**Background**
After ankle surgery or a long time in plaster, the joint has to be moved for hours a day without the patient's own effort. A hire company lends ankle continuous passive motion machines to hospitals and private homes, and repairs them in its own workshop. It needs a new machine that stands on a bed or couch, holds the lower leg and moves the foot.

**Goals**
- Move the ankle from 30° dorsiflexion to 40° plantarflexion, at 50 to 150° a minute.
- Work steadily against 20 N m, and reverse when resistance reaches 30 N m.
- Serve either leg. One therapist changes sides within 5 minutes without tools.
- Accept a separate inversion and eversion attachment, worked through its 6 mm coupling rod.
- Fit feet 200 to 270 mm long, with the ankle axis 50 to 75 mm above the sole.
- Carry the lower leg of a 135 kg patient, about 8 kg.
- Hold the lower leg level or raised to a 40° slope, in steps of 10° or less, and support the calf over 60 mm of adjustment along the leg.
- Padding comes off for washing.

**Constraints**
- 400 machines a year.
- Mass 11 kg.
- In use with the leg level, on either side: 800 x 550 mm of bed.
- Mains 100 to 240 V, 50 W, through an IEC 60320 C14 inlet; IEC 60601-1 applies.
- The patient can stop the machine by hand. An overrun stops it even if the software fails.
- Surfaces are wiped with disinfectant.
- The hire company's technicians exchange the drive on site with hand tools.
- The maker is a medical equipment firm with machining, sheet metal, welding, plastics, sewing and electronics assembly, and suppliers for castings, mouldings, springs, plating and heat treatment.

---

**What the leg and the ankle ask for**

I split the 8 kg leg into 50 N at the calf and 30 N at the foot. The ankle adds 30 N m at the moment of reversal. If the forefoot makes that torque 170 mm from the axis, it pushes with 30 / 0.17 = 176 N. Speed is low: 150° a minute is 0.42 rpm, so 20 N m takes less than 1 W. Torque, stiffness and safety decide this machine, and power does not.

**Turning the foot about its own axis**

A linear actuator behind the foot is the first alternative. At 200 mm from the ankle, 70° of motion needs 2 x 200 x sin 35° = 229 mm of stroke, and the foot still needs a pivot beside the ankle. A shaft in line with the ankle does both jobs.

The second choice is a yoke with a bearing on each side of the foot, or a drive on one side only. The yoke is stiffer, but it puts machinery between the patient's legs. It also fixes the axis across the leg, where inversion needs one along it. I put the drive on an arm that swivels about a column under the leg. At 0 and 180° it serves the two legs, at 90° the attachment. The price is a foot that hangs 185 mm from the middle of the gear unit.

To change sides, the footrest comes off its dovetail, the arm swings round, the cranks run over the top of the housing, and the footrest goes back on by its other wing. The cranks therefore carry their crossbar at 200 mm. Its thickest ring comes within 186 mm of the shaft, and no corner of the housing lies further out than 141 mm.

**Standing on a bed**

The leg lies over a rail that tilts up to 45° about a strut at the foot end. At 45° the ankle axis stands 142 mm ahead of the base's front feet. The carrying handle is therefore a wide loop whose foam touches the bed another 108 mm further out, and it serves as the front foot.

The base frame and the handle are aluminium, which takes 1.5 kg out of the base. With half of the 190 N of leg and machine on one outer foot, the 4 mm frame carries 95 N x 0.088 m = 8.4 N m beside the spine, or about 31 MPa over 100 mm of its width. A lighter base also tips sooner. With the gear unit on the far side and the footrest off, the centre of mass lies an estimated 25 mm inside the feet, so its stand on a soft bed is to be tested.

**Joints that a hand can lock**

With the calf support fully out, the tilt joint carries 50 N x 0.42 m + 30 N x 0.19 m + about 14 N m of the machine's own weight, or 41 N m. The 32 x 1.5 mm steel rail takes this at 41,000 / 1,047 = 39 MPa, against a yield of 235. A plain friction disc of 50 mm would need 41 / (0.023 x 0.15) = 12 kN of clamping, too much for a hand knob. Face teeth with 45° flanks push apart with only 41 / 0.023 = 1.8 kN, before friction helps.

The 48 teeth are pointed, so they cannot rest tip on tip, and they give 7.5° steps. An M8 cone point draws on a grooved 16 mm spindle and closes them. A circlip ends the lift at 2 mm, so the rail stays on even with the knob removed. The swivel is the same joint, upright. Once the tilt knob is loosened, though, the load parts the teeth and a raised leg drops. The tilt teeth must be square on their loaded side and closed by a spring, so that they part only when someone lifts the rail, and catch it when it is let go. Their form, room for the spring beside the 2 mm of lift, and a safe way to let the leg down are still to be worked out.

The calf support slides on a 25 mm aluminium bar with 66 mm of travel. At full reach 38 mm of the bar is still inside the rail. The footrest slides along the inner crank to five places 15 mm apart, which put the foot's sole 27.5 to 87.5 mm from the axis.

**The gear train**

A 24 V worm gear motor of 3.5 N m and 10 rpm drives two spur stages of 4:1. At about 90% efficiency they give 3.5 x 16 x 0.9 = 50 N m against the 30 needed, and full speed takes 6.7 rpm of the 10. A single 16:1 stage with the same 16-tooth, module 1.25 pinion would need a 320 mm wheel. The worm holds the foot when power fails, so there is no brake.

At 30 N m the last mesh carries 30 / 0.040 = 750 N, about 200 MPa at the root of the pinion's teeth. The drive's gears are 42CrMo4, with both pinions hardened. The 20 mm output shaft runs in two 6804 bearings 60.5 mm apart. The one beside the foot takes 176 x 215 / 60.5 = 625 N from the foot's push, about 110 N from its weight and up to 270 N from the gear mesh. That is 1.0 kN at most, well inside its static rating of about 2.3 kN.

The reaction passes through an 8 mm lug and bracket into a sleeve on the 20 mm square arm. A split clamp takes up the sleeve's play. The lug is the most stressed piece on this path, at an estimated 180 MPa for 30 N m, half the yield of S355 and still to be tested.

**Stopping without software**

Because the cranks must pass over to the other side, no fixed stop can stand just behind the dorsal end. A limit switch rides in two tracks in the output wheel, one for each leg, and opens about 4° past either end of the stroke. It sits in one relay loop with the normally closed stop key of the hand control. Either of them, or a broken core, cuts the motor.

Only a sprung service key bridges the limit switch, and it holds the drive to 14 N m. A post in a 280° groove is the last stop. It protects the potentiometer, which turns 280 x 64 / 18 = 996° of its 1,080°.

**Making 400 a year**

- Base shells: vacuum formed in flame-retardant ABS with 3° of draft, then routed. Screw bosses are glued in, since forming cannot make them. Foot and calf shells are formed in PETG.
- Motor covers and hand control: injection moulded, because they need posts, lips and screw wells inside.
- Strut, rail and arm: steel tube and laser-cut plate, sawn, coped, TIG welded and chromed. The bores of the toothed sockets are reamed after welding.
- Base frame and handle: aluminium. The frame is laser cut from 4 mm sheet and its lugs are bent up; the handle's tube is bent soft, then hardened and chromed.
- Gear plates: laser cut, with all seats bored and reamed in one set-up, which holds the 50 and 45 mm gear centres.
- Cranks and footrest slide: milled aluminium. Acetal liners keep the two apart.
- Motor, bearings, switches, potentiometer, supply, knobs and index plunger are bought in stock sizes, so the hire company can replace them singly.

**Leads**

Mains ends at the supply in the base; only 24 V and less goes to the moving parts. One lead runs up the arm to a keyed plug on the motor unit. The other is coiled, hangs in an open clip on the crossbar and ends in the hand control. Unclipped, its 1.5 m reaches the patient.

**Assembly and repair**

The welded groups are plated first. The base is filled and closed, and the strut bolted on. The gear unit is built on its far plate, bolted to the lug, wired and closed, and then gets its cranks. Arm and rail follow, each with its circlip and knob, then the calf support, footrest and hand control. To exchange a drive, the technician takes off the footrest, unclips the coiled lead, unscrews one plug, removes one M4 stop screw, loosens a knob and slides the unit off the arm.

**Check against the brief**

- Stroke 30° and 40°: met; the limit switch leaves all 70° free and opens about 4° beyond.
- Speed: 150° a minute is within the gear motor's reach, but its control is still to be programmed; smooth running at 50°, where the gear motor turns at 2.2 rpm, to be tested.
- 20 N m steady, reversal at 30: the gear train can give 50 N m, and the motor's current limit of 0.54 A, against 0.40 A at reversal, leaves about 40; the lug and the reversal point are to be tested.
- Either leg in 5 minutes: the cranks' run over takes at least 120° / 150 = 0.8 minutes; the whole change is to be tested. It needs the service key; does the buyer count that as a tool?
- Attachment: dovetail, 90° position and rod guide are there; to be tested with the attachment.
- Feet 200 to 270 mm: met in length, with about 300 mm inside. There are 112 mm between the boot's sides. A broad 270 mm foot is about 110 mm wide, and 104 mm would pinch it; so close a fit is to be tried on broad feet, and the boot widened if it presses. The toe strap's slots are 94 mm long, so that its sewn loops slide back 45 mm for short feet. In slots of 68 mm they would go back only 19 mm and leave the strap on the toes of a 200 mm foot. Its hold on so short a foot is to be tested.
- Ankle axis 50 to 75 mm: met, within 7.5 mm of the true axis.
- 8 kg leg: the rail has only 39 MPa; the hand-locked joints are to be tested under load.
- Slope 40°: missed for safety. The rail reaches 45° in steps of 7.5°, but a raised leg drops when the tilt knob is loosened. Calf adjustment 60 mm: met, 66 mm.
- Washable padding: met. Sole, boot and calf pads peel off, and so does the instep pad: hook tape along its top holds it to the two foot straps, which have a loop face on both sides. Sewn to them it could not come off, since they are closed round the shell.
- Mass 11 kg: missed by estimate, if only just. The pieces come to 10.9 kg, in which the two PETG shells count for about 353 cm³ x 1.27 = 450 g, and the leads to about 0.1, or 11.02 kg in all, most of it in the base and the motor unit. In steel, the base frame and handle would weigh 2.3 kg; in aluminium they weigh 2.3 x 2.7 / 7.85 = 0.8 kg, without which the machine would come to 12.5 kg. The far gear plate stays steel, because the drive's reaction bends it. Six 16 mm holes through the 8 mm lay wheel must take out another 6 x 2.01 x 0.8 x 7.85 = 76 g, which leaves 10.9 kg. The whole machine is still to be weighed.
- 800 x 550 mm: met, about 700 x 470 mm at worst.
- Mains 100 to 240 V, 50 W: met; the supply is made for that range and gives 30 W at most, for which it draws 40 W even at 75% efficiency.
- C14 inlet: met. IEC 60601-1: to be tested.
- Hand stop and overrun: provided in hardware, to be tested. The stop is a red key on the hand control, with no large mushroom button.
- Disinfectant: to be tested. The shaft openings have no rubbing seals, so the machine is wiped and never sprayed.
- Drive exchange with hand tools: met for the mechanical work. The new drive's angle sensor must then be set to zero again on site, which is to be tested.

The model that follows doesn't have the square tilt teeth and their spring yet, nor the holes in the lay wheel. The teeth and their spring hold up its release, because a patient's leg could fall. So do the programs of the two controllers, which govern speed and reversal: they are not part of this design and must still be written.

design.py (build123d, millimetres) builds the pieces and their assembly, and ends with product, the parts list, where each made piece names the folder of its shop programs. Its other words: bodies: what moves as one, the first standing still; joins: how the copies of a body hold; joints: a tree, each at 0 in the pose drawn; after: joints that move first; holds_by: the pair that keeps a setting, or hand, or load; stops: copies that meet at the end of a range; couples: gears, screws, belts and cables; cables: drawn only; order: each copy with the way it comes from, and how far; show: about six seconds of the product at work; comes_out: pulls right out; along: threaded on before the wire is fixed; carries: the load of its use; yearly: how many are made in a year; spec: the ratings, loads, sizes and flows of such a product; turn: leaves its place by turning; drives: what moves each axis; tools: tool points with their payload. Part 1 of 4:

FILE: design.py
"""Ankle continuous passive motion machine, in its flexion set-up with the foot at 30 degrees dorsal."""

import functools
import math

from build123d import *

# x runs along the leg toward the knee from the swivel column, y across from the middle of the base.

# Base shells
FLOOR_Z, SHELL_WALL, SHELL_DRAFT = 4, 2.5, 3
BASE_FRONT, BASE_SIDE, BASE_REAR, BASE_WAIST = (-88, 116), (90, 160), (224, 146), 195
BASE_CORNER, BASE_ROLL, TRAY_ROLL = 22, 14, 3.5
CROWN = ((-100, 54), (110, 72), (230, 66))
SEAM_LOW, SEAM_HIGH, SEAM_RAMP_X, SEAM_RAMP_Y = 30, 52, (55, 108), (-42, -80)
RECESS_MOUTH, RECESS_END, RECESS_R, RECESS_FLOOR = 36, 36, 26, 50
ARCH_X, ARCH_HALF, ARCH_TOP = 145, 74, 22
INLET_AT, INLET_ANGLE, INLET_LEDGE = (160, -122, 24), -45, 43
INLET_FLANGE, INLET_CUT, INLET_DEEP, INLET_R, INLET_RELIEF = (62, 30), (57, 27), 24, 6, (6.5, 2.3)  # relief: drill, and its middle from the edges
LEAD_Y, LEAD_NECK, LEAD_D = 70, 10, 5
KEY_AT, KEY_BARREL, KEY_BEZEL, KEY_DEEP, KEY_TAGS, KEY_PLAY = (178, 18.5), (12, 11), (15, 2.5), 22, (-2.5, 2.5), 0.2  # the service key's switch in the tray's far wall: along and up
FEET = ((-55, 100), (-55, -100), (35, 138), (35, -138), (190, 134), (120, -130))
# Base frame and what stands on it
FRAME_T, FRAME_BEND, FRAME_Z = 4, 6, FLOOR_Z + SHELL_WALL
FRAME_X, FRAME_HALF, FRAME_CUT, FRAME_TAIL = (-76, 10, 128), 138, (80, -75), (200, 96, 122)  # tail: it reaches over the rearmost foot
FRAME_TOP = FRAME_Z + FRAME_T
BOSS_D, BOSS_PILOT, BOSS_DEEP, BOSS_SEAT = 12, 3.4, 18, 12.2
FRONT_BOSSES, REAR_BOSSES, ARCH_BOSSES = ((10, 124), (10, -124)), ((110, 42), (110, -42)), ((172, 54), (172, -54))
SEAM_STRIP, SEAM_STRIPS = (110, 12, 1.5), ((-1, -3), (1, -3), (1, 110))  # length, height, thickness; side, middle along x
SUPPLY_AT, SUPPLY_SIZE, SUPPLY_HOLES = (48, -88), (76.2, 50.8, 25), (69.9, 44.5)
BOARD_AT, BOARD_SIZE, BOARD_HOLES, BOARD_T, BOARD_LIFT = (72, 94), (96, 70), (86, 60), 1.6, 10
EARTH_AT = (104, -64)
# Spine, strut and handle
SPINE_X, SPINE_W, SPINE_H, RIDGE_H, RIDGE_HALF, STRIP_H = (-120, 40), 100, 35, 45, (21, 16), 6
SPINE_PORTS = ((33, 6.5), (33, 28.5), (-33, 6.5), (-33, 28.5))
SPINE_SCREWS = ((-62, 18), (-62, -18), (26, 18), (26, -18))
FLANGE_T, STRUT_D, STRUT_WALL, STRUT_ANGLE = 5, 30, 2, 45
HANDLE_D, HANDLE_WALL, HANDLE_R, HANDLE_AT, HANDLE_HALF = 20, 1.5, 45, (-305, 0, 16), 168
HANDLE_SPLAY, HANDLE_SLOPE, HANDLE_LEG = 17, 3.6, 306
HANDLE_BOLTS, LUG_SPAN, LUG_TOP = (258, 292), (250, 302), 43  # along the leg
FOAM_D, FOAM_GAP, FOAM_LEG = 32, 54, 138
# Rail
RAIL_Y, RAIL_Z, HUB_X, TUBE_D, TUBE_WALL, COPE_EAR = 50, 97, -186, 32, 1.5, 7
TILT_Y, SWIVEL_Z, TILT_RANGE, SWIVEL_RANGE = 23, 128, 45, 180
DISC_D, DISC_T, TEETH, TOOTH_FLANK, TOOTH_TIP, RELIEF_R, DISC_RELIEF = 50, 7, 48, 45, 0.9, 18.5, 1.2
DISC_BLEND, STRUT_BLEND = 3, 1  # behind the discs; the strut leaves room for a small one only
STRUT_HUB_L, RAIL_HUB_L, COLUMN_L, ARM_BOSS_L, ARM_BOSS_D = 46, 78, 54, 34, 30
SPINDLE_D, SPINDLE_L, SPINDLE_PLAY, SEAT_L, LIFT = 16, 37.5, 0.06, 32, 2
LOCK_AT, LOCK_TIP, LOCK_NECK, LOCK_FLOOR, LOCK_ROOT_R = 25, 5.7, 8.5, 2.4, 1  # the knob's tip, and the spindle's groove that it draws on
TILT_STUD, SWIVEL_STUD, MOUNT_STUD = 16, 25, 20
CONE_FLAT = 0.25  # of the thread's diameter: the cone point of ISO 4027
HUB_CLIP_T, HUB_CLIP_GROOVE, HUB_CLIP_RING, HUB_CLIP_LUG = 1, (15.2, 1.1), 2.2, 3.7  # circlip DIN 471 16 x 1
STOP_R, STOP_PIN, STOP_PIN_L, STOP_BORE, STOP_SEAT, STOP_SLOT, STOP_DEEP = 12, 5, 16, 4.98, 8.5, 5.4, 8
PLUG_HEAD, PLUG_DEEP, PLUG_TIGHT = 2.5, 7, 0.1
RAIL_END, CLAMP_X, EXTENSION_X, EXTENSION_RANGE = 122, 106, (154, 254), (-26, 40)
BUSH_L, BUSH_SEAT, BUSH_FLANGE, BUSH_HOLE, BAR_D, BAR_X, BAR_SLOT = 56, 29.4, (34, 3), 9, 25, (44, 210), (6.3, 3)
CLAMP_BOSS, CLAMP_SPIGOT_L = (14, 10, 11), 1.1  # diameter, height, spigot
GRIP_X, GRIP_TUBE, GRIP_Y, GRIP = 227, (16, 1.5), (29, 172), (23, 102)
# Calf support
POST_X, POST, POST_WALL, POST_BORE, POST_TOP, POST_KNOB_Z = 195, 12, 2, 8.4, 161, 151
CORNER_BOSS = (10, 11)
STEM, STEM_L, STEM_HEAD, CALF_PIVOT_Z, CALF_TILT, CALF_SWING = 8, 98, 24, 190, 9, 15
STEM_WINDOW, STEM_WAY = (9.5, 1.6), 12.5  # the stem passes down into the rail
CLEVIS_L, CLEVIS_W, CLEVIS_T, CLEVIS_TOP, CLEVIS_DROP, PIVOT_D = 46, 25, 2, 15, 14, 6
CALF_PLATE, CALF_SEAT, CALF_SCREWS = (60, 24, 5), 4, (-31, 14)
CALF_R, CALF_WALL, CALF_ARC, CALF_RIM, CALF_X, CALF_FLARE = 60, 3.5, 50, 54, (-88, 124), (22, 55)
CALF_STRAP_X, CALF_STRAP_W, CALF_STRAP_T, CALF_STRAP_RISE, CALF_STRAP_GAP = 56, 48, 3, 24, 40
PAD_T, CALF_PAD_X, CALF_PAD_ARC, CALF_PAD_WING, CALF_PAD_CORNER = 4, (-82, 124), 68, 19, 18
HOOK_W, HOOK_T, HOOK_END = 30, 1.5, 15  # the hook tape under the tongue
PIPING, STITCH, TONGUE_SEAM = 5, 1.2, (28, 13)  # seam: length, and place down the tongue's end
# Swivel arm and motor slide
ARM, ARM_WALL, ARM_Z, ARM_END = 20, 2, 151, -112
SLEEVE, SLEEVE_WALL, SLEEVE_BORE, SLEEVE_Y = 25, 2.5, 20.3, (-111, -25)
SLIT, SLIT_Y, EAR_AT, EAR_W, EAR_T = 2, -58, (-21, -49), 14, 8
ARM_STOP_Y, ARM_STOP_HEAD, ARM_STOP_NOTCH = -101, 7, 7.5
EYE_Y, EYE_D, EYE_L, EYE_BORE, ROD_D = -42, 18, 10, 12, 6
BRACKET_T = 8
# Motor unit: x toward the knee, y up, z toward the viewer, from the middle of the output shaft
UNIT_Y, SHAFT_Z, DORSAL, PLANTAR = -135, 298, 30, 40
COVER_H, COVER_WALL, COVER_DRAFT, COVER_ROLL, COVER_CORNER = 38, 2.5, 3, 8, [12, 22, 22, 12]
COVER_OUTLINE = ((-48, -54), (40, -55), (123, -44), (131, 10), (123, 68), (50, 76), (-48, 58))
COVER_BOSS = (42, 30, 48.5)  # foot, top, height
NEAR_SCREWS = ((-36, -33), (102, 43), (-11, 51), (67, -24))
SPACERS = (*NEAR_SCREWS[:2], (-33, 45), (100, -28))
OVERLAY_INSET, FILM_T, TOP_FILM = 9.5, 0.3, (124, 27)
SOCKET_AT, SOCKET_D, SOCKET_FRONT, GROMMET_NECK = (0, -36), 12, 9.5, 9
# Gear train
PLATE_A, PLATE_B, SPACER_D, SPIGOT_A, SPIGOT_B, SPACER_THREAD = (25.5, 33.5), (-1.5, 3.5), 10, 8, 7, 11
FINE, COARSE, BACKLASH = 1, 1.25, 0.08
Z_MOTOR, Z_LAY, Z_PINION, Z_OUTPUT, Z_SENSOR = 18, 72, 16, 64, 18
LAY_AT = (COARSE * (Z_PINION + Z_OUTPUT) / 2, 0)
MOTOR_ANGLE, SENSOR_ANGLE = 57, -45
OUTPUT_WHEEL, LAY_PINION, LAY_WHEEL, SENSOR_WHEEL = (5, 15), (4.6, 15.4), (16.4, 24.4), (6.8, 13.8)
SHAFT_D, SHAFT_SHOULDER, DRIVE_SQUARE, DRIVE_R, DRIVE_L, SQUARE_TIGHT = 20, 50, 14, 2, 12, 0.02
WHEEL_SEAT, SHAFT_COLLAR, WHEEL_TIGHT, BEARING_FLOAT = 22, 24, 0.03, 0.6
LAY_SEAT, LAY_TIGHT, JOURNAL, BUSH_OD, BUSH_LONG, RUN_PLAY = 16, 0.03, 10, 12, 7, 0.04
KEY, LAY_KEY, KEY_TIGHT, SPIGOT_TIGHT, CLIP_T, CLIP_GROOVE = 6, 5, 0.02, 0.03, 1.2, (19, 1.3)
BEARING, BEARING_SEAT, BEARING_LIP = (20, 32, 7), 31.98, 28
CARRIER_D, CARRIER_END, CARRIER_SPIGOT, CARRIER_BORE, CARRIER_PCD = 42, -34, 26, 23, 35
HARD_STOP, STOP_POST = (27, 6, 280, 4), (16, 12)  # radius, nose, swing, depth; body, spigot
CAM_R, CAM_FLOOR, CAM_DEEP, CAM_SHORT = 32, 5, 2.7, 1.6  # the tracks of the limit switch; CAM_SHORT: degrees from their round ends' middles to the stroke's ends
SWITCH, SWITCH_FOOT, SWITCH_PITCH, SWITCH_TAGS = (19.8, 10.2, 6.4), 2.9, 9.5, (-8, 0.8, 8)
SWITCH_OPENS, SWITCH_PRESS = 14.5, 0.8  # the SS-01GL2 pattern opens with its roller 14.5 +/- 0.8 above its holes and bears 1.2 more; the wheel's face presses it 0.8
LEVER_AT, LEVER_L, LEVER_LIFT, LEVER_OPENS, LEVER_SWING, ROLLER, ROLLER_RISE = (-8.6, 7.6), 16, 9.5, 4, 9.7, 4.8, 3.4
BLOCK, BLOCK_PITCH, BLOCK_SLOT, BLOCK_REBATE, NUT_STRIP = (32, 12, 8), 23, (2.2, 1.2), (16, 3), (16, 6, 3)  # slot: width, and travel each way
LUG_T, LUG_SCREWS = 8, ((-21, -42), (15, -42), (-21, -29), (15, -29))
LUG_SPOT_D, LUG_SPOT_DEEP = 10, 1  # spot faces under the screws' heads
MOTOR_BOX, MOTOR_END, MOTOR_CAN, MOTOR_SHAFT, MOTOR_HOLES, MOTOR_PILOT = (58, 40, 33), 18, (31.5, 52), (8, 25, 7), (48, 30), 13
SENSOR_BUSH, SENSOR_PEG = 10, (8, 2)  # peg: from the axis, diameter
STANDOFF_L = 32
# Cranks and footrest
CRANK_R, CRANK_W, CRANK_T, CRANK_HUB, CRANK_TIP, CRANK_NOSE, CRANK_BEVEL = 200, 28, 10, 16, 10, 15, 1
CROSSBAR_D, CROSSBAR_SEAT, ROLLER_D, ROLLER_RING = 12, 2, 22, (28, 6)
SLIDE_X, SLIDE_HALF, SLIDE_LIP, SLIDE_BACK, SLIDE_OPEN, SLIDE_PLAY = (86, 176), 20, 5, 9, 18, 0.1
LINER_T, LINER_COLLAR = 1.5, 2
SLIDE_LUG, SLIDE_BOSS, PLUNGER_X, PLUNGER_PIN, PLUNGER_LIFT = (16, 33), (114, 168, 26), 131, 5, 5
INDEX_STEPS = (15, 0, -15, -30, -45)
DOVETAIL_W, DOVETAIL_DEEP, DOVETAIL_ANGLE, DOVETAIL_L, DOVETAIL_PLAY, SHOE_T = 30, 7, 60, 22, 0.06, 6.5
FOOT_PLATE_T, SHOE_SCREWS, DIMPLE_X, DIMPLE_D = 6, ((4, 7), (4, -7)), 9, 6  # on the shoe, from the middle of its nose
SOLE_Z = -(SLIDE_X[0] - FOOT_PLATE_T)
FOOT_HALF, FOOT_WALL, FOOT_ROLL, HEEL_Y, TOE_Y = 66, 3.5, 9, -56, 254
FOOT_RIM = ((-3, 80), (72, 26), (226, 26), (TOE_Y + 1, 8))  # along the foot, height
HEEL_FLARE, HEEL_TOP = (16, 84), 89  # the rim turns out behind the heel: radius, and the height at which it would lie level; the top of the liner
SOLE_SEAMS = (17, -41, 244)  # across, from and to
WING_SEAM, WING_SEAM_Y = (68, 0.7, 0.3), (-28, 92)  # across, width and depth
FOOT_SLOTS, SLOT_W, RIM_BAR = ((2, 121, 94, 134), (1, 50, 48, 50)), 4, 12  # stretch of the rim, middle, length, place of the strap's loop
SHELL_SCREWS = ((28, 0), (-28, 0), (28, 190), (-28, 190))
INSTEP_TILT, INSTEP_AT, FLAP_HALF, FLAP_R, FLAP_ARC, FLAP_FLAT, FLAP_L = 24, (194, 11), 60, 26, 55, 8, 165
INSTEP_Y, INSTEP_ARC, INSTEP_NOSE = (-153, 10), 38, 38
STRAP_W, STRAP_T, STRAPS, TAPE_W, TAPE_Y = 30, 1.5, ((-56, 60.5, 16), (-130, 61.7, 31)), 22, (-150, -22)  # straps: place, half width, leg
BUCKLE_PITCH, BUCKLE_WIRE, FOLD_R, TAB_L, TAB_TAIL, STRAP_TAIL, PATCH_W = 9, 2.8, 1.5, 23, 4, 25, 25  # STRAP_TAIL: degrees round the far side
# Hand control and its holder: z away from the foot plate
CASE_WALL, CASE_DRAFT, ROOT_R = 2.5, 3, 0.8
HOLDER_H, HOLDER_FLOOR, HOLDER_SCREWS = 25, 12.5, ((0, 45), (30, 180), (-30, 180))
HOLDER_PLAN, CONTROL_PLAN = (66, 52, 92, 116, 208, 226, 4), (53, 37, 112, 128, 198, 212, 24)  # head, grip, shoulder from, to, corner, top, foot
CONTROL_SEAM, CONTROL_GRIP, CONTROL_HEAD, CONTROL_STEP = 34, 46, 58, (118, 130)
CASE_SCREWS, WELL_FLOOR = ((26, 38), (-26, 38), (42, 142), (-42, 142)), 2.2
HAND_BOARD_Z, LCD_Y, LCD_WINDOW, LCD_LIFT, PANE = 2.1, 172, (66, 18), 6, (74, 26, 1)
LCD, LCD_BEZEL, LCD_HOLES, LCD_HOLE, LCD_PINS = (80, 36), (71.3, 24.3, 7.6), (75, 31), 2.5, (-13, 15.5)  # the 1602 module, with its pins along the top edge
KEYS, KEY_HOLE, KEYPAD_T = [(x, y) for y in (56, 78, 100) for x in (-19, 0, 19)], 14, 0.2
STOP_BUTTON, BUTTON_CAP, BUTTON_TRAVEL, BUTTON_HOLE, BUTTON_ROOM = (10, 6.4), (11, 12.5), 1, 11.6, (15.5, 0.5)  # the Multimec 5G switch and its cap: across and height
MAGNETS, MAGNET, KEEPER = ((0, 75), (0, 160)), (20, 3), (24, 110, 1)
LEAD_IN, STRETCH = 0.4, 0.97  # STRETCH: the bore of a grip over its tube
CLEAR = {3: 3.4, 4: 4.5, 5: 5.5, 6: 6.6, 8: 9}
PITCH = {3: 0.5, 4: 0.7, 5: 0.8, 6: 1, 8: 1.25}
UP, DOWN = (Align.CENTER, Align.CENTER, Align.MIN), (Align.CENTER, Align.CENTER, Align.MAX)


def sin(angle):
    return math.sin(math.radians(angle))


def cos(angle):
    return math.cos(math.radians(angle))


def tan(angle):
    return math.tan(math.radians(angle))


def polar(radius, angle, about=(0, 0)):
    return (about[0] + radius * cos(angle), about[1] + radius * sin(angle))


def grid(size, about=(0, 0)):
    return [(about[0] + i * size[0] / 2, about[1] + j * size[1] / 2) for i in (-1, 1) for j in (-1, 1)]


MOTOR_AT = polar(FINE * (Z_MOTOR + Z_LAY) / 2, MOTOR_ANGLE, LAY_AT)
MOTOR_SCREWS = grid(MOTOR_HOLES, (MOTOR_AT[0] + MOTOR_END - MOTOR_BOX[0] / 2, MOTOR_AT[1]))
SENSOR_AT = polar(COARSE * (Z_SENSOR + Z_OUTPUT) / 2, SENSOR_ANGLE)
CARRIER_SCREWS = [polar(CARRIER_PCD / 2, a) for a in (90, 210, 330)]
ROLLER_AT = polar(ROLLER_RISE, LEVER_OPENS + 90, polar(LEVER_L, LEVER_OPENS, LEVER_AT))
SWITCH_AT = (-CAM_R - SWITCH[2] / 2, -ROLLER_AT[0], OUTPUT_WHEEL[0] + SWITCH_PRESS - SWITCH_OPENS)
BLOCK_SCREWS = [(SWITCH_AT[0] - BLOCK[2] / 2, SWITCH_AT[1] + side * BLOCK_PITCH / 2) for side in (-1, 1)]
TUBE_BORE = TUBE_D - 2 * TUBE_WALL
CRANK_ANGLE = 180 - DORSAL
CRANK_IN = SHAFT_SHOULDER + CRANK_HUB - CRANK_T
CALF_AXIS = CLEVIS_TOP + CALF_SEAT + CALF_R
STRUT_L = (SPINE_X[0] - FLANGE_T - HUB_X) / cos(STRUT_ANGLE)
STEM_TOP = (CLEVIS_TOP - CLEVIS_T - STEM_HEAD / 2 * sin(CALF_SWING)) / cos(CALF_SWING)


# ---------------------------------------------------------------- sketches and features that many pieces share

def outline(points, plane=Plane.XY):
    """A closed outline; a third number at a point rounds that corner."""
    with BuildSketch() as sketch:
        Polygon(*[p[:2] for p in points], align=None)
        for x, y, radius in (p for p in points if len(p) > 2):
            fillet(sketch.vertices().sort_by_distance((x, y, 0))[0], radius)
    face = sketch.face()
    return plane * (face if face.normal_at().Z > 0 else -face)


def bowed(runs, radius):
    """A closed outline of lines (two points) and arcs (three), with rounded corners."""
    with BuildSketch() as sketch:
        with BuildLine():
            for run in runs:
                Line(*run) if len(run) == 2 else ThreePointArc(*run)
        make_face()
        for run, r in zip(runs, radius if isinstance(radius, list) else [radius] * len(runs)):
            if r:
                fillet(sketch.vertices().sort_by_distance((*run[0], 0))[0], r)
    face = sketch.face()
    return face if face.normal_at().Z > 0 else -face


def inset(face, by, z=0):
    """A smooth outline of lines and arcs, drawn in all round and set at a height."""
    edges = []
    for edge in face.outer_wire().edges():
        left = lambda t: Vector(-(edge % t).Y, (edge % t).X)
        way = 1 if face.is_inside(edge @ 0.5 + left(0.5) * 0.05) else -1
        points = [edge @ t + left(t) * way * by + Vector(0, 0, z) for t in (0, 0.5, 1)]
        edges.append(Edge.make_line(points[0], points[2]) if edge.geom_type == GeomType.LINE else Edge.make_three_point_arc(*points))
    new = Face(Wire(edges))
    return new if new.normal_at().Z > 0 else -new


def drafted(face, z0, z1, angle):
    """A prism whose walls lean in by the angle on the way from z0 to z1."""
    prism = Solid.extrude(Pos(0, 0, z0) * face, (0, 0, z1 - z0))
    walls = [f for f in prism.faces() if abs(f.normal_at().Z) < 0.1]
    return prism.draft(walls, Plane((0, 0, z0), z_dir=(0, 0, z1 - z0)), angle)


def outside_edges(body):
    """The sharp edges that stand out."""
    def stands_out(edge):
        normals = [face.normal_at(edge @ 0.5) for face in body.faces() if any(edge.is_same(e) for e in face.edges())]
        return len(normals) == 2 and normals[0].dot(normals[1]) < 0.97 and not body.is_inside(edge @ 0.5 + (normals[0] - normals[1]).normalized() * 0.3)
    return body.edges().filter_by(stands_out)


def turned(points):
    """Revolves a half section of (radius, z) points."""
    revolve(outline(points, Plane.XZ), Axis.Z)


def bores(points, d, z0, z1, point=False):
    """Holes along z from z0 to z1; point: with the drill's cone."""
    way = 1 if z1 > z0 else -1
    for x, y in points:
        bore((x, y, z0), (0, 0, way), d, abs(z1 - z0), point)


def bore(at, along, d, depth, point=False):
    plane = Plane(at, z_dir=along)
    add(Solid.make_cylinder(d / 2, depth, plane), mode=Mode.SUBTRACT)
    if point:
        add(Solid.make_cone(d / 2, 0, d / 2 / tan(59), plane.offset(depth)), mode=Mode.SUBTRACT)


def tapped(at, along, size, depth):
    """A blind thread and its core hole."""
    bore(at, along, size, depth)
    bore(at, along, size - PITCH[size], depth + 3 * PITCH[size], point=True)


def sink(at, along, size):
    return Solid.make_cone(1.12 * size + 0.05, 0, 1.12 * size + 0.05, Plane(at, z_dir=along))


def countersinks(points, size, z, way=-1):
    for x, y in points:
        add(sink((x, y, z), (0, 0, way), size), mode=Mode.SUBTRACT)


def lead_ins(points, d, z, way=-1):
    """Chamfers the mouths of holes that run down from a top face, or up from an underside."""
    for x, y in points:
        add(Solid.make_cone(d / 2 + LEAD_IN, d / 2 - LEAD_IN, 2 * LEAD_IN, Plane((x, y, z), z_dir=(0, 0, way))), mode=Mode.SUBTRACT)


def arc_slot(radius, width, start, sweep):
    with BuildSketch() as sketch:
        with BuildLine(mode=Mode.PRIVATE) as path:
            CenterArc((0, 0), radius, start, sweep)
        SlotArc(path.line.edge(), width)
    face = sketch.face()
    return face if face.normal_at().Z > 0 else -face


def band(runs, thickness, start=(0, 0), heading=0):
    """The section of a bent sheet: straights (a length) and bends (inner radius, angle to the left or, if negative, to the right), with the sheet on the right."""
    at, sides = Vector(start), ([], [])
    for run in runs:
        left = Vector(-sin(heading), cos(heading))
        if isinstance(run, tuple):
            turn = 1 if run[1] > 0 else -1
            radii = (run[0], run[0] + thickness)[::turn]
            centre = at + left * turn * radii[0]
            for side, radius in zip(sides, radii):
                side.append(Edge.make_three_point_arc(*[polar(radius, heading - turn * 90 + run[1] * k, (centre.X, centre.Y)) for k in (0, 0.5, 1)]))
            heading += run[1]
            at = sides[0][-1] @ 1
        else:
            step = Vector(cos(heading), sin(heading)) * run
            for side, p in zip(sides, (at, at - left * thickness)):
                side.append(Edge.make_line(p, p + step))
            at += step
    ends = [Edge.make_line(sides[0][k] @ t, sides[1][k] @ t) for k, t in ((0, 0), (-1, 1))]
    face = Face(Wire([*sides[0], *sides[1], *ends]))
    return face if face.normal_at().Z > 0 else -face


def gear(module, teeth):
    """Involute teeth of 20 degrees, the first on +x."""
    pitch = module * teeth / 2
    base, tip, root = pitch * cos(20), pitch + module, pitch - 1.25 * module
    involute = lambda r: math.degrees(math.sqrt(max((r / base) ** 2 - 1, 0)) - math.acos(min(base / r, 1)))
    half = lambda r: math.degrees((math.pi * module / 2 - BACKLASH) / (2 * pitch)) + involute(pitch) - involute(r)
    low, edges = max(base, root), []
    radii = (low, low + 0.4 * (tip - low), tip)
    for k in range(teeth):
        mid, after = 360 * k / teeth, 360 * (k + 1) / teeth
        for side in (-1, 1):
            edges.append(Edge.make_three_point_arc(*[polar(r, mid + side * half(r)) for r in radii]))
            if root < low:
                edges.append(Edge.make_line(polar(root, mid + side * half(low)), polar(low, mid + side * half(low))))
        edges.append(Edge.make_line(polar(tip, mid - half(tip)), polar(tip, mid + half(tip))))
        edges.append(Edge.make_line(polar(root, mid + half(low)), polar(root, after - half(low))))
    face = Face(Wire(edges))
    return face if face.normal_at().Z > 0 else -face


def meshing(turn, teeth, toward, other):
    """The turn of a gear that lies toward a direction from one with a given turn."""
    return toward + 180 + 180 / other + (toward - turn) * teeth / other


def square_tube(size, wall, broached=0):
    inside = broached or size - 2 * wall
    with BuildSketch() as sketch:
        RectangleRounded(size, size, wall)
        Rectangle(inside, inside, mode=Mode.SUBTRACT)
    return sketch.face()


def round_tube(d, wall):
    with BuildSketch() as sketch:
        Circle(d / 2)
        Circle(d / 2 - wall, mode=Mode.SUBTRACT)
    return sketch.face()


def along_x(section, x0, x1):
    extrude(Plane.YZ.offset(x0) * section, x1 - x0, dir=(1, 0, 0))


def cope(x, d):
    """The seat of a tube's end on a round that stands along z."""
    bores([(x, 0)], d, -d, d)


def frame(origin, x, z):
    return Plane(origin, x_dir=x, z_dir=z).location


# ---------------------------------------------------------------- base

def base_plan(recess=False):
    (fx, fy), (sx, sy), (rx, ry) = BASE_FRONT, BASE_SIDE, BASE_REAR
    runs = [((fx, -fy), (sx, -sy), (rx, -ry)), ((rx, -ry), (BASE_WAIST, 0), (rx, ry)), ((rx, ry), (sx, sy), (fx, fy))]
    if not recess:
        return bowed([*runs, ((fx, fy), (fx, -fy))], BASE_CORNER)
    lean = math.degrees(math.atan2(RECESS_MOUTH - RECESS_R, RECESS_END - fx))
    x, y = polar(RECESS_R, 90 - lean, (RECESS_END, 0))
    mouth = y + (x - fx) * tan(lean)
    runs += [((fx, fy), (fx, mouth)), ((fx, mouth), (x, y)), ((x, y), (RECESS_END + RECESS_R, 0), (x, -y)), ((x, -y), (fx, -mouth)), ((fx, -mouth), (fx, -fy))]
    return bowed(runs, [BASE_CORNER] * 5 + [0, 0, BASE_CORNER])


def crown_z(x):
    arc = Edge.make_three_point_arc(*CROWN)
    return arc.arc_center.Y + math.sqrt(arc.radius ** 2 - (x - arc.arc_center.X) ** 2)


def below_seam():
    """All that lies under the seam, which climbs over the inlet's corner."""
    (x0, x1), (y0, y1) = SEAM_RAMP_X, SEAM_RAMP_Y
    side = Solid.extrude(outline([(x0, SEAM_LOW), (300, SEAM_LOW), (300, SEAM_HIGH), (x1, SEAM_HIGH)], Plane.XZ), (0, -200, 0))
    end = Solid.extrude(outline([(y0, SEAM_LOW), (y1, SEAM_HIGH), (-190, SEAM_HIGH), (-190, SEAM_LOW)], Plane.YZ), (290, 0, 0))
    return Solid.make_box(500, 400, SEAM_LOW + 20, Plane((-150, -200, -20))).fuse(end.intersect(side).solid())


INLET = Pos(*INLET_AT) * Rot(0, 0, INLET_ANGLE + 90) * Rot(90 + SHELL_DRAFT, 0, 0)
SIDE_ARC = Edge.make_three_point_arc(BASE_FRONT, BASE_SIDE, BASE_REAR)
KEY_ANGLE = math.degrees(math.acos((KEY_AT[0] - SIDE_ARC.arc_center.X) / SIDE_ARC.radius))
KEY_SWITCH = Pos(SIDE_ARC.arc_center) * Rot(0, 0, KEY_ANGLE + 90) * Pos(0, (SEAM_LOW - KEY_AT[1]) * tan(SHELL_DRAFT) - SIDE_ARC.radius, KEY_AT[1]) * Rot(90 + SHELL_DRAFT, 0, 0)
HANDLE = Pos(*HANDLE_AT) * Rot(0, -HANDLE_SLOPE, 0)
SEAM_GAP, SPINE_GAP, RIDGE_SLOT = 0.4, 2, 20.5
ARCH_ROOF = ARCH_TOP + SHELL_WALL
INLET_CORNERS = grid([size - 2 * INLET_RELIEF[1] for size in INLET_CUT])


def leg_point(side, s):
    """A point on the axis of the handle's leg, s from the corner of the loop."""
    return (HANDLE * Pos(s * cos(HANDLE_SPLAY), side * (HANDLE_HALF - s * sin(HANDLE_SPLAY)), 0)).position


def leg_frame(side):
    """On the floor under the leg's corner: x along the leg, z up."""
    a, b = leg_point(side, 0), leg_point(side, HANDLE_LEG)
    return frame((a.X, a.Y, 0), (b.X - a.X, b.Y - a.Y, 0), (0, 0, 1))


def leg_notch(side):
    """Where the leg passes the seam: its middle and direction."""
    at = leg_point(side, (BASE_FRONT[0] - HANDLE_AT[0]) / cos(HANDLE_SPLAY) + 3)
    return Vector(at.X, at.Y, SEAM_LOW), Plane(leg_frame(side)).x_dir


def seam_notches():
    for side in (-1, 1):
        at, way = leg_notch(side)
        with BuildSketch(Plane(at, x_dir=(-way.Y, way.X, 0), z_dir=way)) as notch:
            RectangleRounded(HANDLE_D + 3, HANDLE_D + 3, HANDLE_D / 2)
        extrude(notch.sketch, 12, both=True, mode=Mode.SUBTRACT)
        bore((BASE_FRONT[0] - 5, side * LEAD_Y, SEAM_LOW), (1, 0, 0), LEAD_NECK, 14)


@functools.cache
def tray_body(wall, top=SEAM_HIGH + 2):
    """The tray as a solid: its skin, or with a wall the room inside."""
    floor = FLOOR_Z + wall
    arch = outline(grid_outline(ARCH_X - wall, 260, ARCH_HALF + wall, 14 + wall))
    ledge = (INLET_LEDGE - INLET_AT[2] + wall * (1 - sin(SHELL_DRAFT))) / cos(SHELL_DRAFT)
    corner = outline([(-40, -wall), (ledge, -wall, 3 + wall), (ledge + (60 + wall) * tan(SHELL_DRAFT), 60), (-40, 60)], Plane.YZ.offset(-90))
    with BuildPart() as body:
        add(drafted(inset(base_plan(), wall + (SEAM_LOW - floor) * tan(SHELL_DRAFT)), floor, top, -SHELL_DRAFT))
        add(Solid.extrude(corner, (180, 0, 0)).moved(INLET), mode=Mode.SUBTRACT)
        hollow = drafted(arch, FLOOR_Z - 1, ARCH_TOP + wall, SHELL_DRAFT)
        add(hollow.fillet(3 + wall, hollow.faces().sort_by(Axis.Z)[-1].edges()), mode=Mode.SUBTRACT)
        fillet([e for e in outside_edges(body.solid()) if e.center().Z < top - 0.1], TRAY_ROLL - wall)
    return body.solid()


def make_base_tray():
    with BuildPart() as tray:
        add(tray_body(0))
        add(tray_body(SHELL_WALL, SEAM_HIGH + 4), mode=Mode.SUBTRACT)
        add(below_seam(), mode=Mode.INTERSECT)
        with Locations((BASE_FRONT[0], 0, FRAME_TOP - 1)):
            Box(16, SPINE_W + SPINE_GAP, 40, align=UP, mode=Mode.SUBTRACT)
        seam_notches()
        with BuildSketch(Plane(INLET)):  # cut-out of the IEC 60320 inlet module
            RectangleRounded(*INLET_CUT, INLET_R)
        extrude(amount=SHELL_WALL + 1, both=True, mode=Mode.SUBTRACT)
        for x, y in INLET_CORNERS:  # drilled out for the module's square corners, under its flange
            bore((INLET * Pos(x, y, 1)).position, -Plane(INLET).z_dir, INLET_RELIEF[0], SHELL_WALL + 2)
        extrude(KEY_SWITCH * key_flats(KEY_PLAY), SHELL_WALL + 1, both=True, mode=Mode.SUBTRACT)
        bores(FRONT_BOSSES + REAR_BOSSES + ARCH_BOSSES, CLEAR[4], 0, ARCH_ROOF + 1)
        bores(SPINE_SCREWS, 11, 0, FRAME_TOP)
    return tray.part


@functools.cache
def cover_body(wall, low=SEAM_LOW - 2):
    """The cover as a solid: its skin, or with a wall the room inside."""
    arc = Edge.make_three_point_arc(*CROWN)
    crown = Solid.make_cylinder(arc.radius - wall, 400, Plane((arc.arc_center.X, -200, arc.arc_center.Y), x_dir=(0, 0, -1), z_dir=(0, 1, 0)))
    back = wall - (SEAM_LOW - low) * tan(SHELL_DRAFT)
    with BuildPart() as body:
        add(drafted(inset(base_plan(recess=True), back), low, 80, SHELL_DRAFT))
        add(crown, mode=Mode.INTERSECT)
        fillet(body.faces().sort_by(Axis.Z)[-1].edges(), BASE_ROLL - wall)
        mouth, half = BASE_FRONT[0] + wall + 3, SPINE_W / 2 - 4
        floor = drafted(outline([(mouth, -half), (RECESS_END + 40, -35), (RECESS_END + 40, 35), (mouth, half)]), low, RECESS_FLOOR - wall, SHELL_DRAFT)
        add(floor.fillet(3 - wall, floor.faces().sort_by(Axis.Z)[-1].edges()))
    return body.solid()


def make_base_cover():
    with BuildPart() as cover:
        add(cover_body(0))
        add(cover_body(SHELL_WALL, SEAM_LOW - 4), mode=Mode.SUBTRACT)
        add(Pos(0, 0, SEAM_GAP) * below_seam(), mode=Mode.SUBTRACT)
        extrude(outline(grid_outline(BASE_FRONT[0] - 10, BASE_FRONT[0] + 40, SPINE_W / 2 + 1)), FRAME_TOP + SPINE_H + 1, mode=Mode.SUBTRACT)
        extrude(outline(grid_outline(BASE_FRONT[0] - 10, SPINE_X[1] + 1, RIDGE_SLOT, 3)), 80, mode=Mode.SUBTRACT)
        seam_notches()
        for x, y in FRONT_BOSSES + REAR_BOSSES + ARCH_BOSSES:  # each boss is glued into a seat
            bores([(x, y)], BOSS_SEAT, boss_seat(x), boss_seat(x) - SHELL_WALL)
    return cover.part


def grid_outline(x0, x1, half, radius=0):
    corner = (radius,) if radius else ()
    return [(x0, -half, *corner), (x1, -half, *corner), (x1, half, *corner), (x0, half, *corner)]


def boss_seat(x):
    """The height of a boss's flat seat in the cover's underside."""
    return round(max(crown_z(x + side * BOSS_SEAT / 2) for side in (-1, 1)) - SHELL_WALL + 0.2, 1)


def boss_length(places, foot):
    return boss_seat(places[0][0]) - foot - 0.1


def cover_boss(length):
    with BuildPart() as boss:
        Cylinder(BOSS_D / 2, length, align=UP)
        bores([(0, 0)], BOSS_PILOT, 0, BOSS_DEEP, point=True)
    return boss.part


def make_front_boss():
    return cover_boss(boss_length(FRONT_BOSSES, FRAME_TOP))


def make_rear_boss():
    return cover_boss(boss_length(REAR_BOSSES, FRAME_TOP))


def make_arch_boss():
    return cover_boss(boss_length(ARCH_BOSSES, ARCH_ROOF))


SEAM_STRIP_R = SIDE_ARC.radius - SHELL_WALL - SEAM_STRIP[1] / 2 * tan(SHELL_DRAFT) - SEAM_STRIP[2]
SEAM_STRIP_ARC = math.degrees(SEAM_STRIP[0] / SEAM_STRIP_R)
SEAM_STRIP_BAND = [(SEAM_STRIP_R, SEAM_STRIP_ARC)], SEAM_STRIP[2], polar(SEAM_STRIP_R, -SEAM_STRIP_ARC / 2, (-SEAM_STRIP_R, 0)), 90 - SEAM_STRIP_ARC / 2


def make_seam_strip():
    """A lip inside the tray's rim: it backs the seam and keeps the cover flush."""
    with BuildPart() as strip:
        extrude(band(*SEAM_STRIP_BAND), SEAM_STRIP[1] / 2, both=True)
    return strip.part


def lug_root(side, s, out=0):
    """A point on the line where the frame's handle lug begins to bend up."""
    p = (leg_frame(side) * Pos(s, side * (HANDLE_D / 2 - FRAME_BEND + out), 0)).position
    return (p.X, p.Y)


def bolt_places(side):
    """Each handle bolt: along the leg and height."""
    return [((leg_frame(side).inverse() * Pos(leg_point(side, s))).position.X, leg_point(side, s).Z) for s in HANDLE_BOLTS]


def frame_plan():
    (front, step, rear), (a, b) = FRAME_X, LUG_SPAN
    half = lambda side: [(front, side * 50), (*lug_root(side, a - 4, -8), 1), lug_root(side, a, -8), lug_root(side, a), lug_root(side, b), (*lug_root(side, b, -5), 2.4), (*lug_root(side, b + 5, -5), 2.4), lug_root(side, b + 5, 45), (step, side * FRAME_HALF)]
    end, root, tip = FRAME_TAIL
    tail = [(rear, root, 10), (end, tip, 6), (end, FRAME_HALF, 6)]
    return outline([*half(-1), (FRAME_CUT[0], -FRAME_HALF, 6), (rear, FRAME_CUT[1], 6), *tail, *half(1)[::-1]])


FRAME_HOLES = [(FRONT_BOSSES + REAR_BOSSES, CLEAR[4]), (SPINE_SCREWS, CLEAR[5]), (grid(SUPPLY_HOLES, SUPPLY_AT) + grid(BOARD_HOLES, BOARD_AT), 4.2), ([EARTH_AT], 4)]


def make_base_frame():
    with BuildPart() as plate:
        extrude(frame_plan(), FRAME_T)
        for side in (-1, 1):
            a, b = LUG_SPAN
            lug = band([(FRAME_BEND, 90), LUG_TOP - FRAME_TOP - FRAME_BEND], FRAME_T, (HANDLE_D / 2 - FRAME_BEND, FRAME_T))
            extrude(leg_frame(side) * Plane((a if side > 0 else b, 0, 0), x_dir=(0, side, 0), z_dir=(side, 0, 0)).location * lug, b - a)
            for s, z in bolt_places(side):
                bore((leg_frame(side) * Pos(s, 0, z - FRAME_Z)).position, Plane(leg_frame(side)).y_dir * side, CLEAR[5], HANDLE_D)
        for points, d in FRAME_HOLES:
            bores(points, d, 0, FRAME_T)
    return plate.part


def spine_outline(ridge):
    side, (foot, top) = SPINE_W / 2, RIDGE_HALF
    half = [(side, 0, SPINE_H / 2 - 0.5), (side, SPINE_H, SPINE_H / 2 - 0.5), (foot, SPINE_H, 3), *([(top, RIDGE_H)] if ridge == RIDGE_H else [(top - 2, ridge, 5)])]
    return outline([*half, *[(-p[0], *p[1:]) for p in half[::-1]]])


def spine_section():
    with BuildSketch() as section:
        add(spine_outline(RIDGE_H))
        add(outline([(27, 8, 3), (27, 31, 3), (17, 31, 2), (12, 42, 2), (-12, 42, 2), (-17, 31, 2), (-27, 31, 3), (-27, 8, 3)]), mode=Mode.SUBTRACT)
        with Locations((38.5, SPINE_H / 2), (-38.5, SPINE_H / 2)):
            Circle(7, mode=Mode.SUBTRACT)
    return section.face()


def make_spine():
    with BuildPart() as spine:
        along_x(spine_section(), *SPINE_X)
        for y, z in SPINE_PORTS:
            tapped((SPINE_X[0], y, z), (1, 0, 0), 5, 14)
        bores(SPINE_SCREWS, 5, 0, 9)
    return spine.part


def strip_section():
    return outline([(RIDGE_HALF[1], 0), (RIDGE_HALF[1] - 3, STRIP_H, 5), (3 - RIDGE_HALF[1], STRIP_H, 5), (-RIDGE_HALF[1], 0)])


def make_spine_strip():
    with BuildPart() as strip:
        along_x(strip_section(), *SPINE_X)
    return strip.part


def make_strut_flange():
    with BuildPart() as flange:
        extrude(spine_outline(RIDGE_H + STRIP_H + 1), FLANGE_T)
        bores(SPINE_PORTS, CLEAR[5], 0, FLANGE_T)
        bores([(0, SPINE_H / 2 + 8)], 6, 0, FLANGE_T)  # vent
    return flange.part


STRUT_EAR = 9


def make_strut():
    with BuildPart() as strut:
        along_x(round_tube(STRUT_D, STRUT_WALL), STRUT_EAR, STRUT_L + STRUT_D)
        cope(0, TUBE_D)
        split(bisect_by=Plane((STRUT_L, 0, 0), z_dir=(cos(STRUT_ANGLE), sin(STRUT_ANGLE), 0)), keep=Keep.BOTTOM)
    return strut.part


HANDLE_TURN = 90 + HANDLE_SPLAY
HANDLE_SETBACK = HANDLE_R * tan(HANDLE_TURN / 2)


def handle_path(start, leg, sides):
    with BuildLine() as path:
        end = lambda side: (leg * cos(HANDLE_SPLAY), side * (HANDLE_HALF - leg * sin(HANDLE_SPLAY)))
        FilletPolyline(*([end(-1), (0, -HANDLE_HALF)] if sides == 2 else [(0, start)]), (0, HANDLE_HALF), end(1), radius=HANDLE_R)
    return path.wire()


def handle_holes():
    back = HANDLE.inverse()
    return [((back * Pos(leg_point(side, s))).position, Plane(back * leg_frame(side)).y_dir * side) for side in (-1, 1) for s in HANDLE_BOLTS]


def make_handle():
    path = handle_path(0, HANDLE_LEG, 2)
    with BuildPart() as handle:
        sweep(Plane(path @ 0, z_dir=path % 0) * round_tube(HANDLE_D, HANDLE_WALL), path)
        for at, way in handle_holes():
            bore(at - way * HANDLE_D, way, CLEAR[5], 2 * HANDLE_D)
    return handle.part


def make_foam_sleeve():
    path = handle_path(FOAM_GAP / 2, FOAM_LEG, 1)
    with BuildPart() as sleeve:
        sweep(Plane(path @ 0, z_dir=path % 0) * round_tube(FOAM_D, (FOAM_D - STRETCH * HANDLE_D) / 2), path)
        fillet([e for f in sleeve.faces().filter_by(GeomType.PLANE) for e in f.outer_wire().edges()], 2)
    return sleeve.part


def control_board_outline():
    return outline(grid_outline(-BOARD_SIZE[0] / 2, BOARD_SIZE[0] / 2, BOARD_SIZE[1] / 2, 3))


def make_control_board():
    with BuildPart() as board:
        extrude(control_board_outline(), BOARD_T)
        bores(grid(BOARD_HOLES), 3.2, 0, BOARD_T)
    return board.part


# ---------------------------------------------------------------- toothed joints, rail and calf support

DISC_RIM = [(DISC_D / 2 - 0.5, -DISC_T), (DISC_D / 2, 0.5 - DISC_T), (DISC_D / 2, TOOTH_TIP), (RELIEF_R + (TOOTH_TIP + DISC_RELIEF) * tan(TOOTH_FLANK), TOOTH_TIP), (RELIEF_R, -DISC_RELIEF)]
TOOTH_SLOPE, TOOTH_GAP, COLLAR_R = tan(90 / TEETH) / tan(TOOTH_FLANK), 0.015, 8.5
HUB_CLIP_AT = SEAT_L + LIFT  # it meets the back of the socket's bore when the teeth have just parted
HUB_CLIP_SPAN = (HUB_CLIP_AT + HUB_CLIP_T - HUB_CLIP_GROOVE[1], HUB_CLIP_AT + HUB_CLIP_T)


def disc_back(d, blend):
    return [(d / 2, -DISC_T - blend), (d / 2 + blend, -DISC_T)]


def socket_section(length, blend, stock=0):
    r, lead = SPINDLE_D / 2 - stock, 0.5 + stock
    return [(TUBE_BORE / 2, -length), (TUBE_D / 2, -length), *disc_back(TUBE_D, blend), *DISC_RIM, (r + lead, -DISC_RELIEF), (r, -DISC_RELIEF - lead), (r, -SEAT_L), (TUBE_BORE / 2, -SEAT_L)]


def spindle_section(d, length, hollow):
    r = (SPINDLE_D - SPINDLE_PLAY) / 2
    back = [(0, -hollow), (TUBE_BORE / 2, -hollow), (TUBE_BORE / 2, -length), (d / 2, -length)] if hollow else [(0, -length), (d / 2 - 1, -length), (d / 2, 1 - length)]
    return [*back, *disc_back(d, DISC_BLEND), *DISC_RIM, (COLLAR_R, -DISC_RELIEF), (COLLAR_R, TOOTH_TIP), (r, TOOTH_TIP), (r, SPINDLE_L - 1), (r - 1, SPINDLE_L), (0, SPINDLE_L)]


def lock_groove(r):
    """From one flank, at a radius, to the other. The knob's cone lies on the outer flank with 1.2 of take-up left, and still finds that flank when the teeth are parted."""
    root = LOCK_NECK / 2
    far = LOCK_AT + CONE_FLAT * 8 / 2 - (LOCK_TIP - root)
    near = far - LOCK_FLOOR
    return [(r, near - (r - root)), (root, near, LOCK_ROOT_R), (root, far, LOCK_ROOT_R), (r, far + (r - root))]


def face_teeth(phase):
    """Radial vee grooves whose flanks meet on the axis, so that two discs mesh over their whole width; they run together into pointed teeth, which cannot rest tip on tip."""
    top = TOOTH_TIP + 0.1
    floor = lambda r: -r * TOOTH_SLOPE - TOOTH_GAP
    vee = lambda r: outline([(0, floor(r)), *[(s * (top - floor(r)) * tan(TOOTH_FLANK), top) for s in (1, -1)]], Plane.YZ.offset(r)).outer_wire()
    groove = Solid.make_loft([vee(RELIEF_R - 0.3), vee(DISC_D / 2 + 1)], ruled=True)
    for half in (0, 1):
        add([groove.rotate(Axis.Z, (k + phase) * 360 / TEETH) for k in range(half, TEETH, 2)], mode=Mode.SUBTRACT)


TILT_SLOT, SWIVEL_SLOT = (180, TILT_RANGE), (180, -SWIVEL_RANGE)  # start and sweep of the stop pin in each socket


def socket_hub(length, blend, slot):
    with BuildPart() as hub:
        turned(socket_section(length, blend))
        face_teeth(0)
        extrude(arc_slot(STOP_R, STOP_SLOT, *slot), -STOP_DEEP, mode=Mode.SUBTRACT)
        bore((0, 0, -LOCK_AT), (1, 0, 0), 8, TUBE_D)  # M8 for the locking knob
    return hub.part


def spindle_hub(d, length, hollow):
    with BuildPart() as hub:
        turned(spindle_section(d, length, hollow))
        revolve(outline(lock_groove(SPINDLE_D / 2 + 1), Plane.XZ), Axis.Z, mode=Mode.SUBTRACT)
        extrude(Pos(0, 0, HUB_CLIP_SPAN[0]) * round_tube(SPINDLE_D + 2, (SPINDLE_D + 2 - HUB_CLIP_GROOVE[0]) / 2), HUB_CLIP_GROOVE[1], mode=Mode.SUBTRACT)
        face_teeth(0.5)
        bores([(-STOP_R, 0)], STOP_BORE, 0, -STOP_SEAT - 0.2)
        bores([(-STOP_R, 0)], STOP_PIN - 0.2, 0, -STOP_SEAT - 0.8, point=True)
    return hub.part


RAIL_HUB_FLOOR = 14


def make_strut_hub():
    return socket_hub(STRUT_HUB_L, STRUT_BLEND, (TILT_SLOT[0], -TILT_SLOT[1]))


def make_column():
    return socket_hub(COLUMN_L, DISC_BLEND, SWIVEL_SLOT)


def make_rail_hub():
    return spindle_hub(TUBE_D, RAIL_HUB_L, RAIL_HUB_FLOOR)

def make_arm_boss():
    return spindle_hub(ARM_BOSS_D, ARM_BOSS_L, 0)


def make_front_rail():
    with BuildPart() as rail:
        along_x(round_tube(TUBE_D, TUBE_WALL), HUB_X + COPE_EAR, -COPE_EAR)
        cope(0, TUBE_D)
        bore((HUB_X, -TUBE_D, 0), (0, 1, 0), TUBE_D, 2 * TUBE_D)
        bore((HUB_X / 2, 0, 0), (0, 0, -1), 3, TUBE_D)  # vent
    return rail.part


def make_rear_rail():
    with BuildPart() as rail:
        along_x(round_tube(TUBE_D, TUBE_WALL), COPE_EAR, RAIL_END)
        cope(0, TUBE_D)
        bore((RAIL_END, 0, 0), (-1, 0, 0), BUSH_SEAT, BUSH_L + 1)
        bore((CLAMP_X, 0, 0), (0, -1, 0), CLAMP_BOSS[2] + 0.1, TUBE_D)
    return rail.part


def clamp_boss_section():
    d, h, spigot = CLAMP_BOSS
    return [(4, -CLAMP_SPIGOT_L), (spigot / 2, -CLAMP_SPIGOT_L), (spigot / 2, 0), (d / 2, 0), (d / 2, h - 0.5), (d / 2 - 0.5, h), (4, h)]


def make_clamp_boss():
    with BuildPart() as boss:
        turned(clamp_boss_section())
    return boss.part


def rail_bush_section():
    (d, t), inner, outer = BUSH_FLANGE, BAR_D / 2 + 0.2, BUSH_SEAT / 2 + 0.04
    return [(inner, -BUSH_L), (outer - 0.5, -BUSH_L), (outer, 1 - BUSH_L), (outer, 0), (d / 2, 0), (d / 2, t - 0.5), (d / 2 - 0.5, t), (inner + 0.5, t), (inner, t - 0.5)]


def make_rail_bush():
    with BuildPart() as bush:
        turned(rail_bush_section())
        bore((0, 0, CLAMP_X - RAIL_END), (1, 0, 0), BUSH_HOLE, TUBE_D)
        bore((-TUBE_D, 0, EXTENSION_X[0] - POST_X), (1, 0, 0), STEM_WAY, 2 * TUBE_D)
    return bush.part


BAR_SCREW_X = EXTENSION_X[0] + RAIL_END - CLAMP_X
BAR_SLOT_X = (CLAMP_X - EXTENSION_RANGE[1] + 0.15, CLAMP_X - EXTENSION_RANGE[0])


def make_inner_bar():
    with BuildPart() as bar:
        with BuildSketch(Plane.YZ.offset(BAR_X[0])):
            Circle(BAR_D / 2)
        extrude(amount=BAR_X[1] - BAR_X[0])
        chamfer(bar.edges().filter_by(GeomType.CIRCLE), 1)
        with BuildSketch(Plane.XZ.offset(BAR_D / 2 - BAR_SLOT[1])):  # the clamp screw's dog point keys it and ends its travel
            with Locations((sum(BAR_SLOT_X) / 2, 0)):
                SlotCenterToCenter(BAR_SLOT_X[1] - BAR_SLOT_X[0], BAR_SLOT[0])
        extrude(amount=BAR_D, mode=Mode.SUBTRACT)
        tapped((BAR_SCREW_X, 0, -BAR_D / 2), (0, 0, 1), 5, 12)
        bores([(POST_X, 0)], STEM_WAY, -BAR_D, BAR_D)
    return bar.part


def stem_window():
    size, radius = STEM_WINDOW
    return outline(grid_outline(POST_X - size / 2, POST_X + size / 2, size / 2, radius))


def make_extension_tube():
    with BuildPart() as tube:
        along_x(round_tube(TUBE_D, TUBE_WALL), *EXTENSION_X)
        bore((EXTENSION_X[0], 0, 0), (1, 0, 0), BUSH_SEAT, BUSH_L + 1)
        bore((GRIP_X, -TUBE_D, 0), (0, 1, 0), GRIP_TUBE[0] + 0.25, 2 * TUBE_D)
        bore((BAR_SCREW_X, 0, 0), (0, 0, -1), CLEAR[5], TUBE_D)
        extrude(stem_window(), TUBE_D, mode=Mode.SUBTRACT)
    return tube.part


def make_grip_tube():
    with BuildPart() as tube:
        along_x(round_tube(*GRIP_TUBE), *GRIP_Y)
    return tube.part


POST_EAR, ARM_EAR = 15, 11.5


def make_calf_post():
    with BuildPart() as post:
        along_x(square_tube(POST, POST_WALL, POST_BORE), POST_EAR, POST_TOP - RAIL_Z)
        cope(0, TUBE_D)
        bore((POST_KNOB_Z - RAIL_Z, 0, 0), (0, -1, -1), CLEAR[5], POST)
    return post.part


def corner_boss_section():
    d, h = CORNER_BOSS
    return [(2.5, -3.5), (d / 2, -3.5), (d / 2, h - 4), (d / 2 - 0.5, h - 3.5), (2.5, h - 3.5)]


def make_corner_boss():
    """Its vee sits on the corner of a square tube, so that the screw drives the bar into the opposite corner."""
    with BuildPart() as boss:
        turned(corner_boss_section())
        extrude(outline([(0, 0), (-6, -6), (6, -6)], Plane.XZ), 10, both=True, mode=Mode.SUBTRACT)
    return boss.part


def make_calf_stem():
    a, b = STEM / 2, STEM_HEAD / 2
    with BuildPart() as stem:  # the corners of its head stop the clevis
        extrude(outline([(-a, -STEM_L, 1), (a, -STEM_L, 1), (a, -12, 3), (b, -4, 3), (b, STEM_TOP), (-b, STEM_TOP), (-b, -4, 3), (-a, -12, 3)]), STEM)
        bores([(0, 0)], PIVOT_D + 0.1, 0, STEM)
    return stem.part


def cheek_outline():
    half = CLEVIS_L / 2
    return [(-half, CLEVIS_TOP), (-half, 6 - CLEVIS_DROP, 3), (6 - half, -CLEVIS_DROP, 3), (half - 6, -CLEVIS_DROP, 3), (half, 6 - CLEVIS_DROP, 3), (half, CLEVIS_TOP)]


def make_clevis():
    leg = CLEVIS_TOP + CLEVIS_DROP - 2 * CLEVIS_T
    with BuildPart() as clevis:
        along_x(band([leg, (CLEVIS_T, 90), CLEVIS_W - 4 * CLEVIS_T, (CLEVIS_T, 90), leg], CLEVIS_T, (CLEVIS_W / 2 - CLEVIS_T, -CLEVIS_DROP), 90), -CLEVIS_L / 2, CLEVIS_L / 2)
        extrude(outline(cheek_outline(), Plane.XZ), CLEVIS_W, both=True, mode=Mode.INTERSECT)
        bore((0, -CLEVIS_W, 0), (0, 1, 0), PIVOT_D + 0.2, 2 * CLEVIS_W)
        bores([(CALF_SCREWS[1], 0)], CLEAR[4], 0, CLEVIS_TOP)
    return clevis.part


CALF_PLATE_X, CALF_SEAT_R = (CLEVIS_L / 2 - CALF_PLATE[0], CLEVIS_L / 2), CALF_R + 0.15  # the seat takes a shell that is formed on the thick side


def make_calf_plate():
    with BuildPart() as plate:
        extrude(outline(grid_outline(*CALF_PLATE_X, CALF_PLATE[1] / 2, 3)), CALF_PLATE[2])
        bore((CALF_PLATE_X[0], 0, CALF_SEAT + CALF_R), (1, 0, 0), 2 * CALF_SEAT_R, CALF_PLATE[0])
        bores([(x, 0) for x in CALF_SCREWS], 4, 0, CALF_PLATE[2])
    return plate.part


FRICTION_T = (CLEVIS_W - 2 * CLEVIS_T - STEM) / 2


def friction_section():
    return [(PIVOT_D / 2 + 0.1, 0), (8, 0), (8, FRICTION_T), (PIVOT_D / 2 + 0.1, FRICTION_T)]


def make_friction_spacer():
    with BuildPart() as spacer:
        turned(friction_section())
    return spacer.part


def calf_line(up, lip=14):
    """The shell's line along the leg at a depth inside its skin: straight, and turned out at both ends."""
    (x0, x1), (r, angle) = CALF_X, CALF_FLARE
    left, right = ([polar(r + up, 90 - way * t, (x, -CALF_R - r)) for t in (0, angle / 2, angle)] for way, x in ((-1, x0 + r), (1, x1 - r)))
    return [(polar(lip, 180 + angle, left[2]), left[2]), left[::-1], (left[0], right[0]), right, (right[2], polar(lip, -angle, right[2]))]


def calf_profile():
    skin, inside = calf_line(0), calf_line(CALF_WALL)
    return Plane.XZ * bowed([*skin, *inside, (skin[0][0], inside[0][0]), (skin[-1][1], inside[-1][1])], 0)


def calf_trough(profile):
    with BuildPart() as trough:
        revolve(profile.rotate(Axis.X, -CALF_ARC), Axis.X, 2 * CALF_ARC)
        for side in (-1, 1):
            extrude(profile.rotate(Axis.X, side * CALF_ARC), 75, dir=(0, side * cos(CALF_ARC), sin(CALF_ARC)))
    return trough.solid()


CALF_WINDOW = (CALF_STRAP_W + 14, 40, 64)  # length, from and to across


def calf_windows():
    length, near, far = CALF_WINDOW
    return [Pos(CALF_STRAP_X, side * (near + far) / 2) * outline(grid_outline(-length / 2, length / 2, (far - near) / 2, 6)) for side in (-1, 1)]


def calf_plan():
    return outline(grid_outline(*CALF_X, 78, 42))


def make_calf_shell():
    with BuildPart() as shell:
        add(calf_trough(calf_profile()))
        extrude(Pos(0, 0, CALF_RIM - CALF_R) * calf_plan(), -100, mode=Mode.INTERSECT)
        extrude(calf_windows(), -100, mode=Mode.SUBTRACT)
        bores([(x, 0) for x in CALF_SCREWS], CLEAR[4], 0, -CALF_R - 1)
        countersinks([(x, 0) for x in CALF_SCREWS], 4, CALF_WALL - CALF_R + 0.1)
    return shell.part


CALF_PAD_R = CALF_R - CALF_WALL - PAD_T


def make_calf_pad():
    x0, x1 = CALF_PAD_X
    with BuildPart() as pad:
        along_x(band([(CALF_PAD_R, 2 * CALF_PAD_ARC)], PAD_T, polar(CALF_PAD_R, -90 - CALF_PAD_ARC), -CALF_PAD_ARC), x0, x1)
        for side in (-1, 1):
            wing = outline([(x0, 0), (x1, 0), (x1, side * CALF_PAD_WING, CALF_PAD_CORNER), (x0, side * CALF_PAD_WING, CALF_PAD_CORNER)])
            extrude(Rot(side * CALF_PAD_ARC, 0, 0) * Pos(0, 0, -CALF_PAD_R - PAD_T) * wing, PAD_T)
    return pad.part
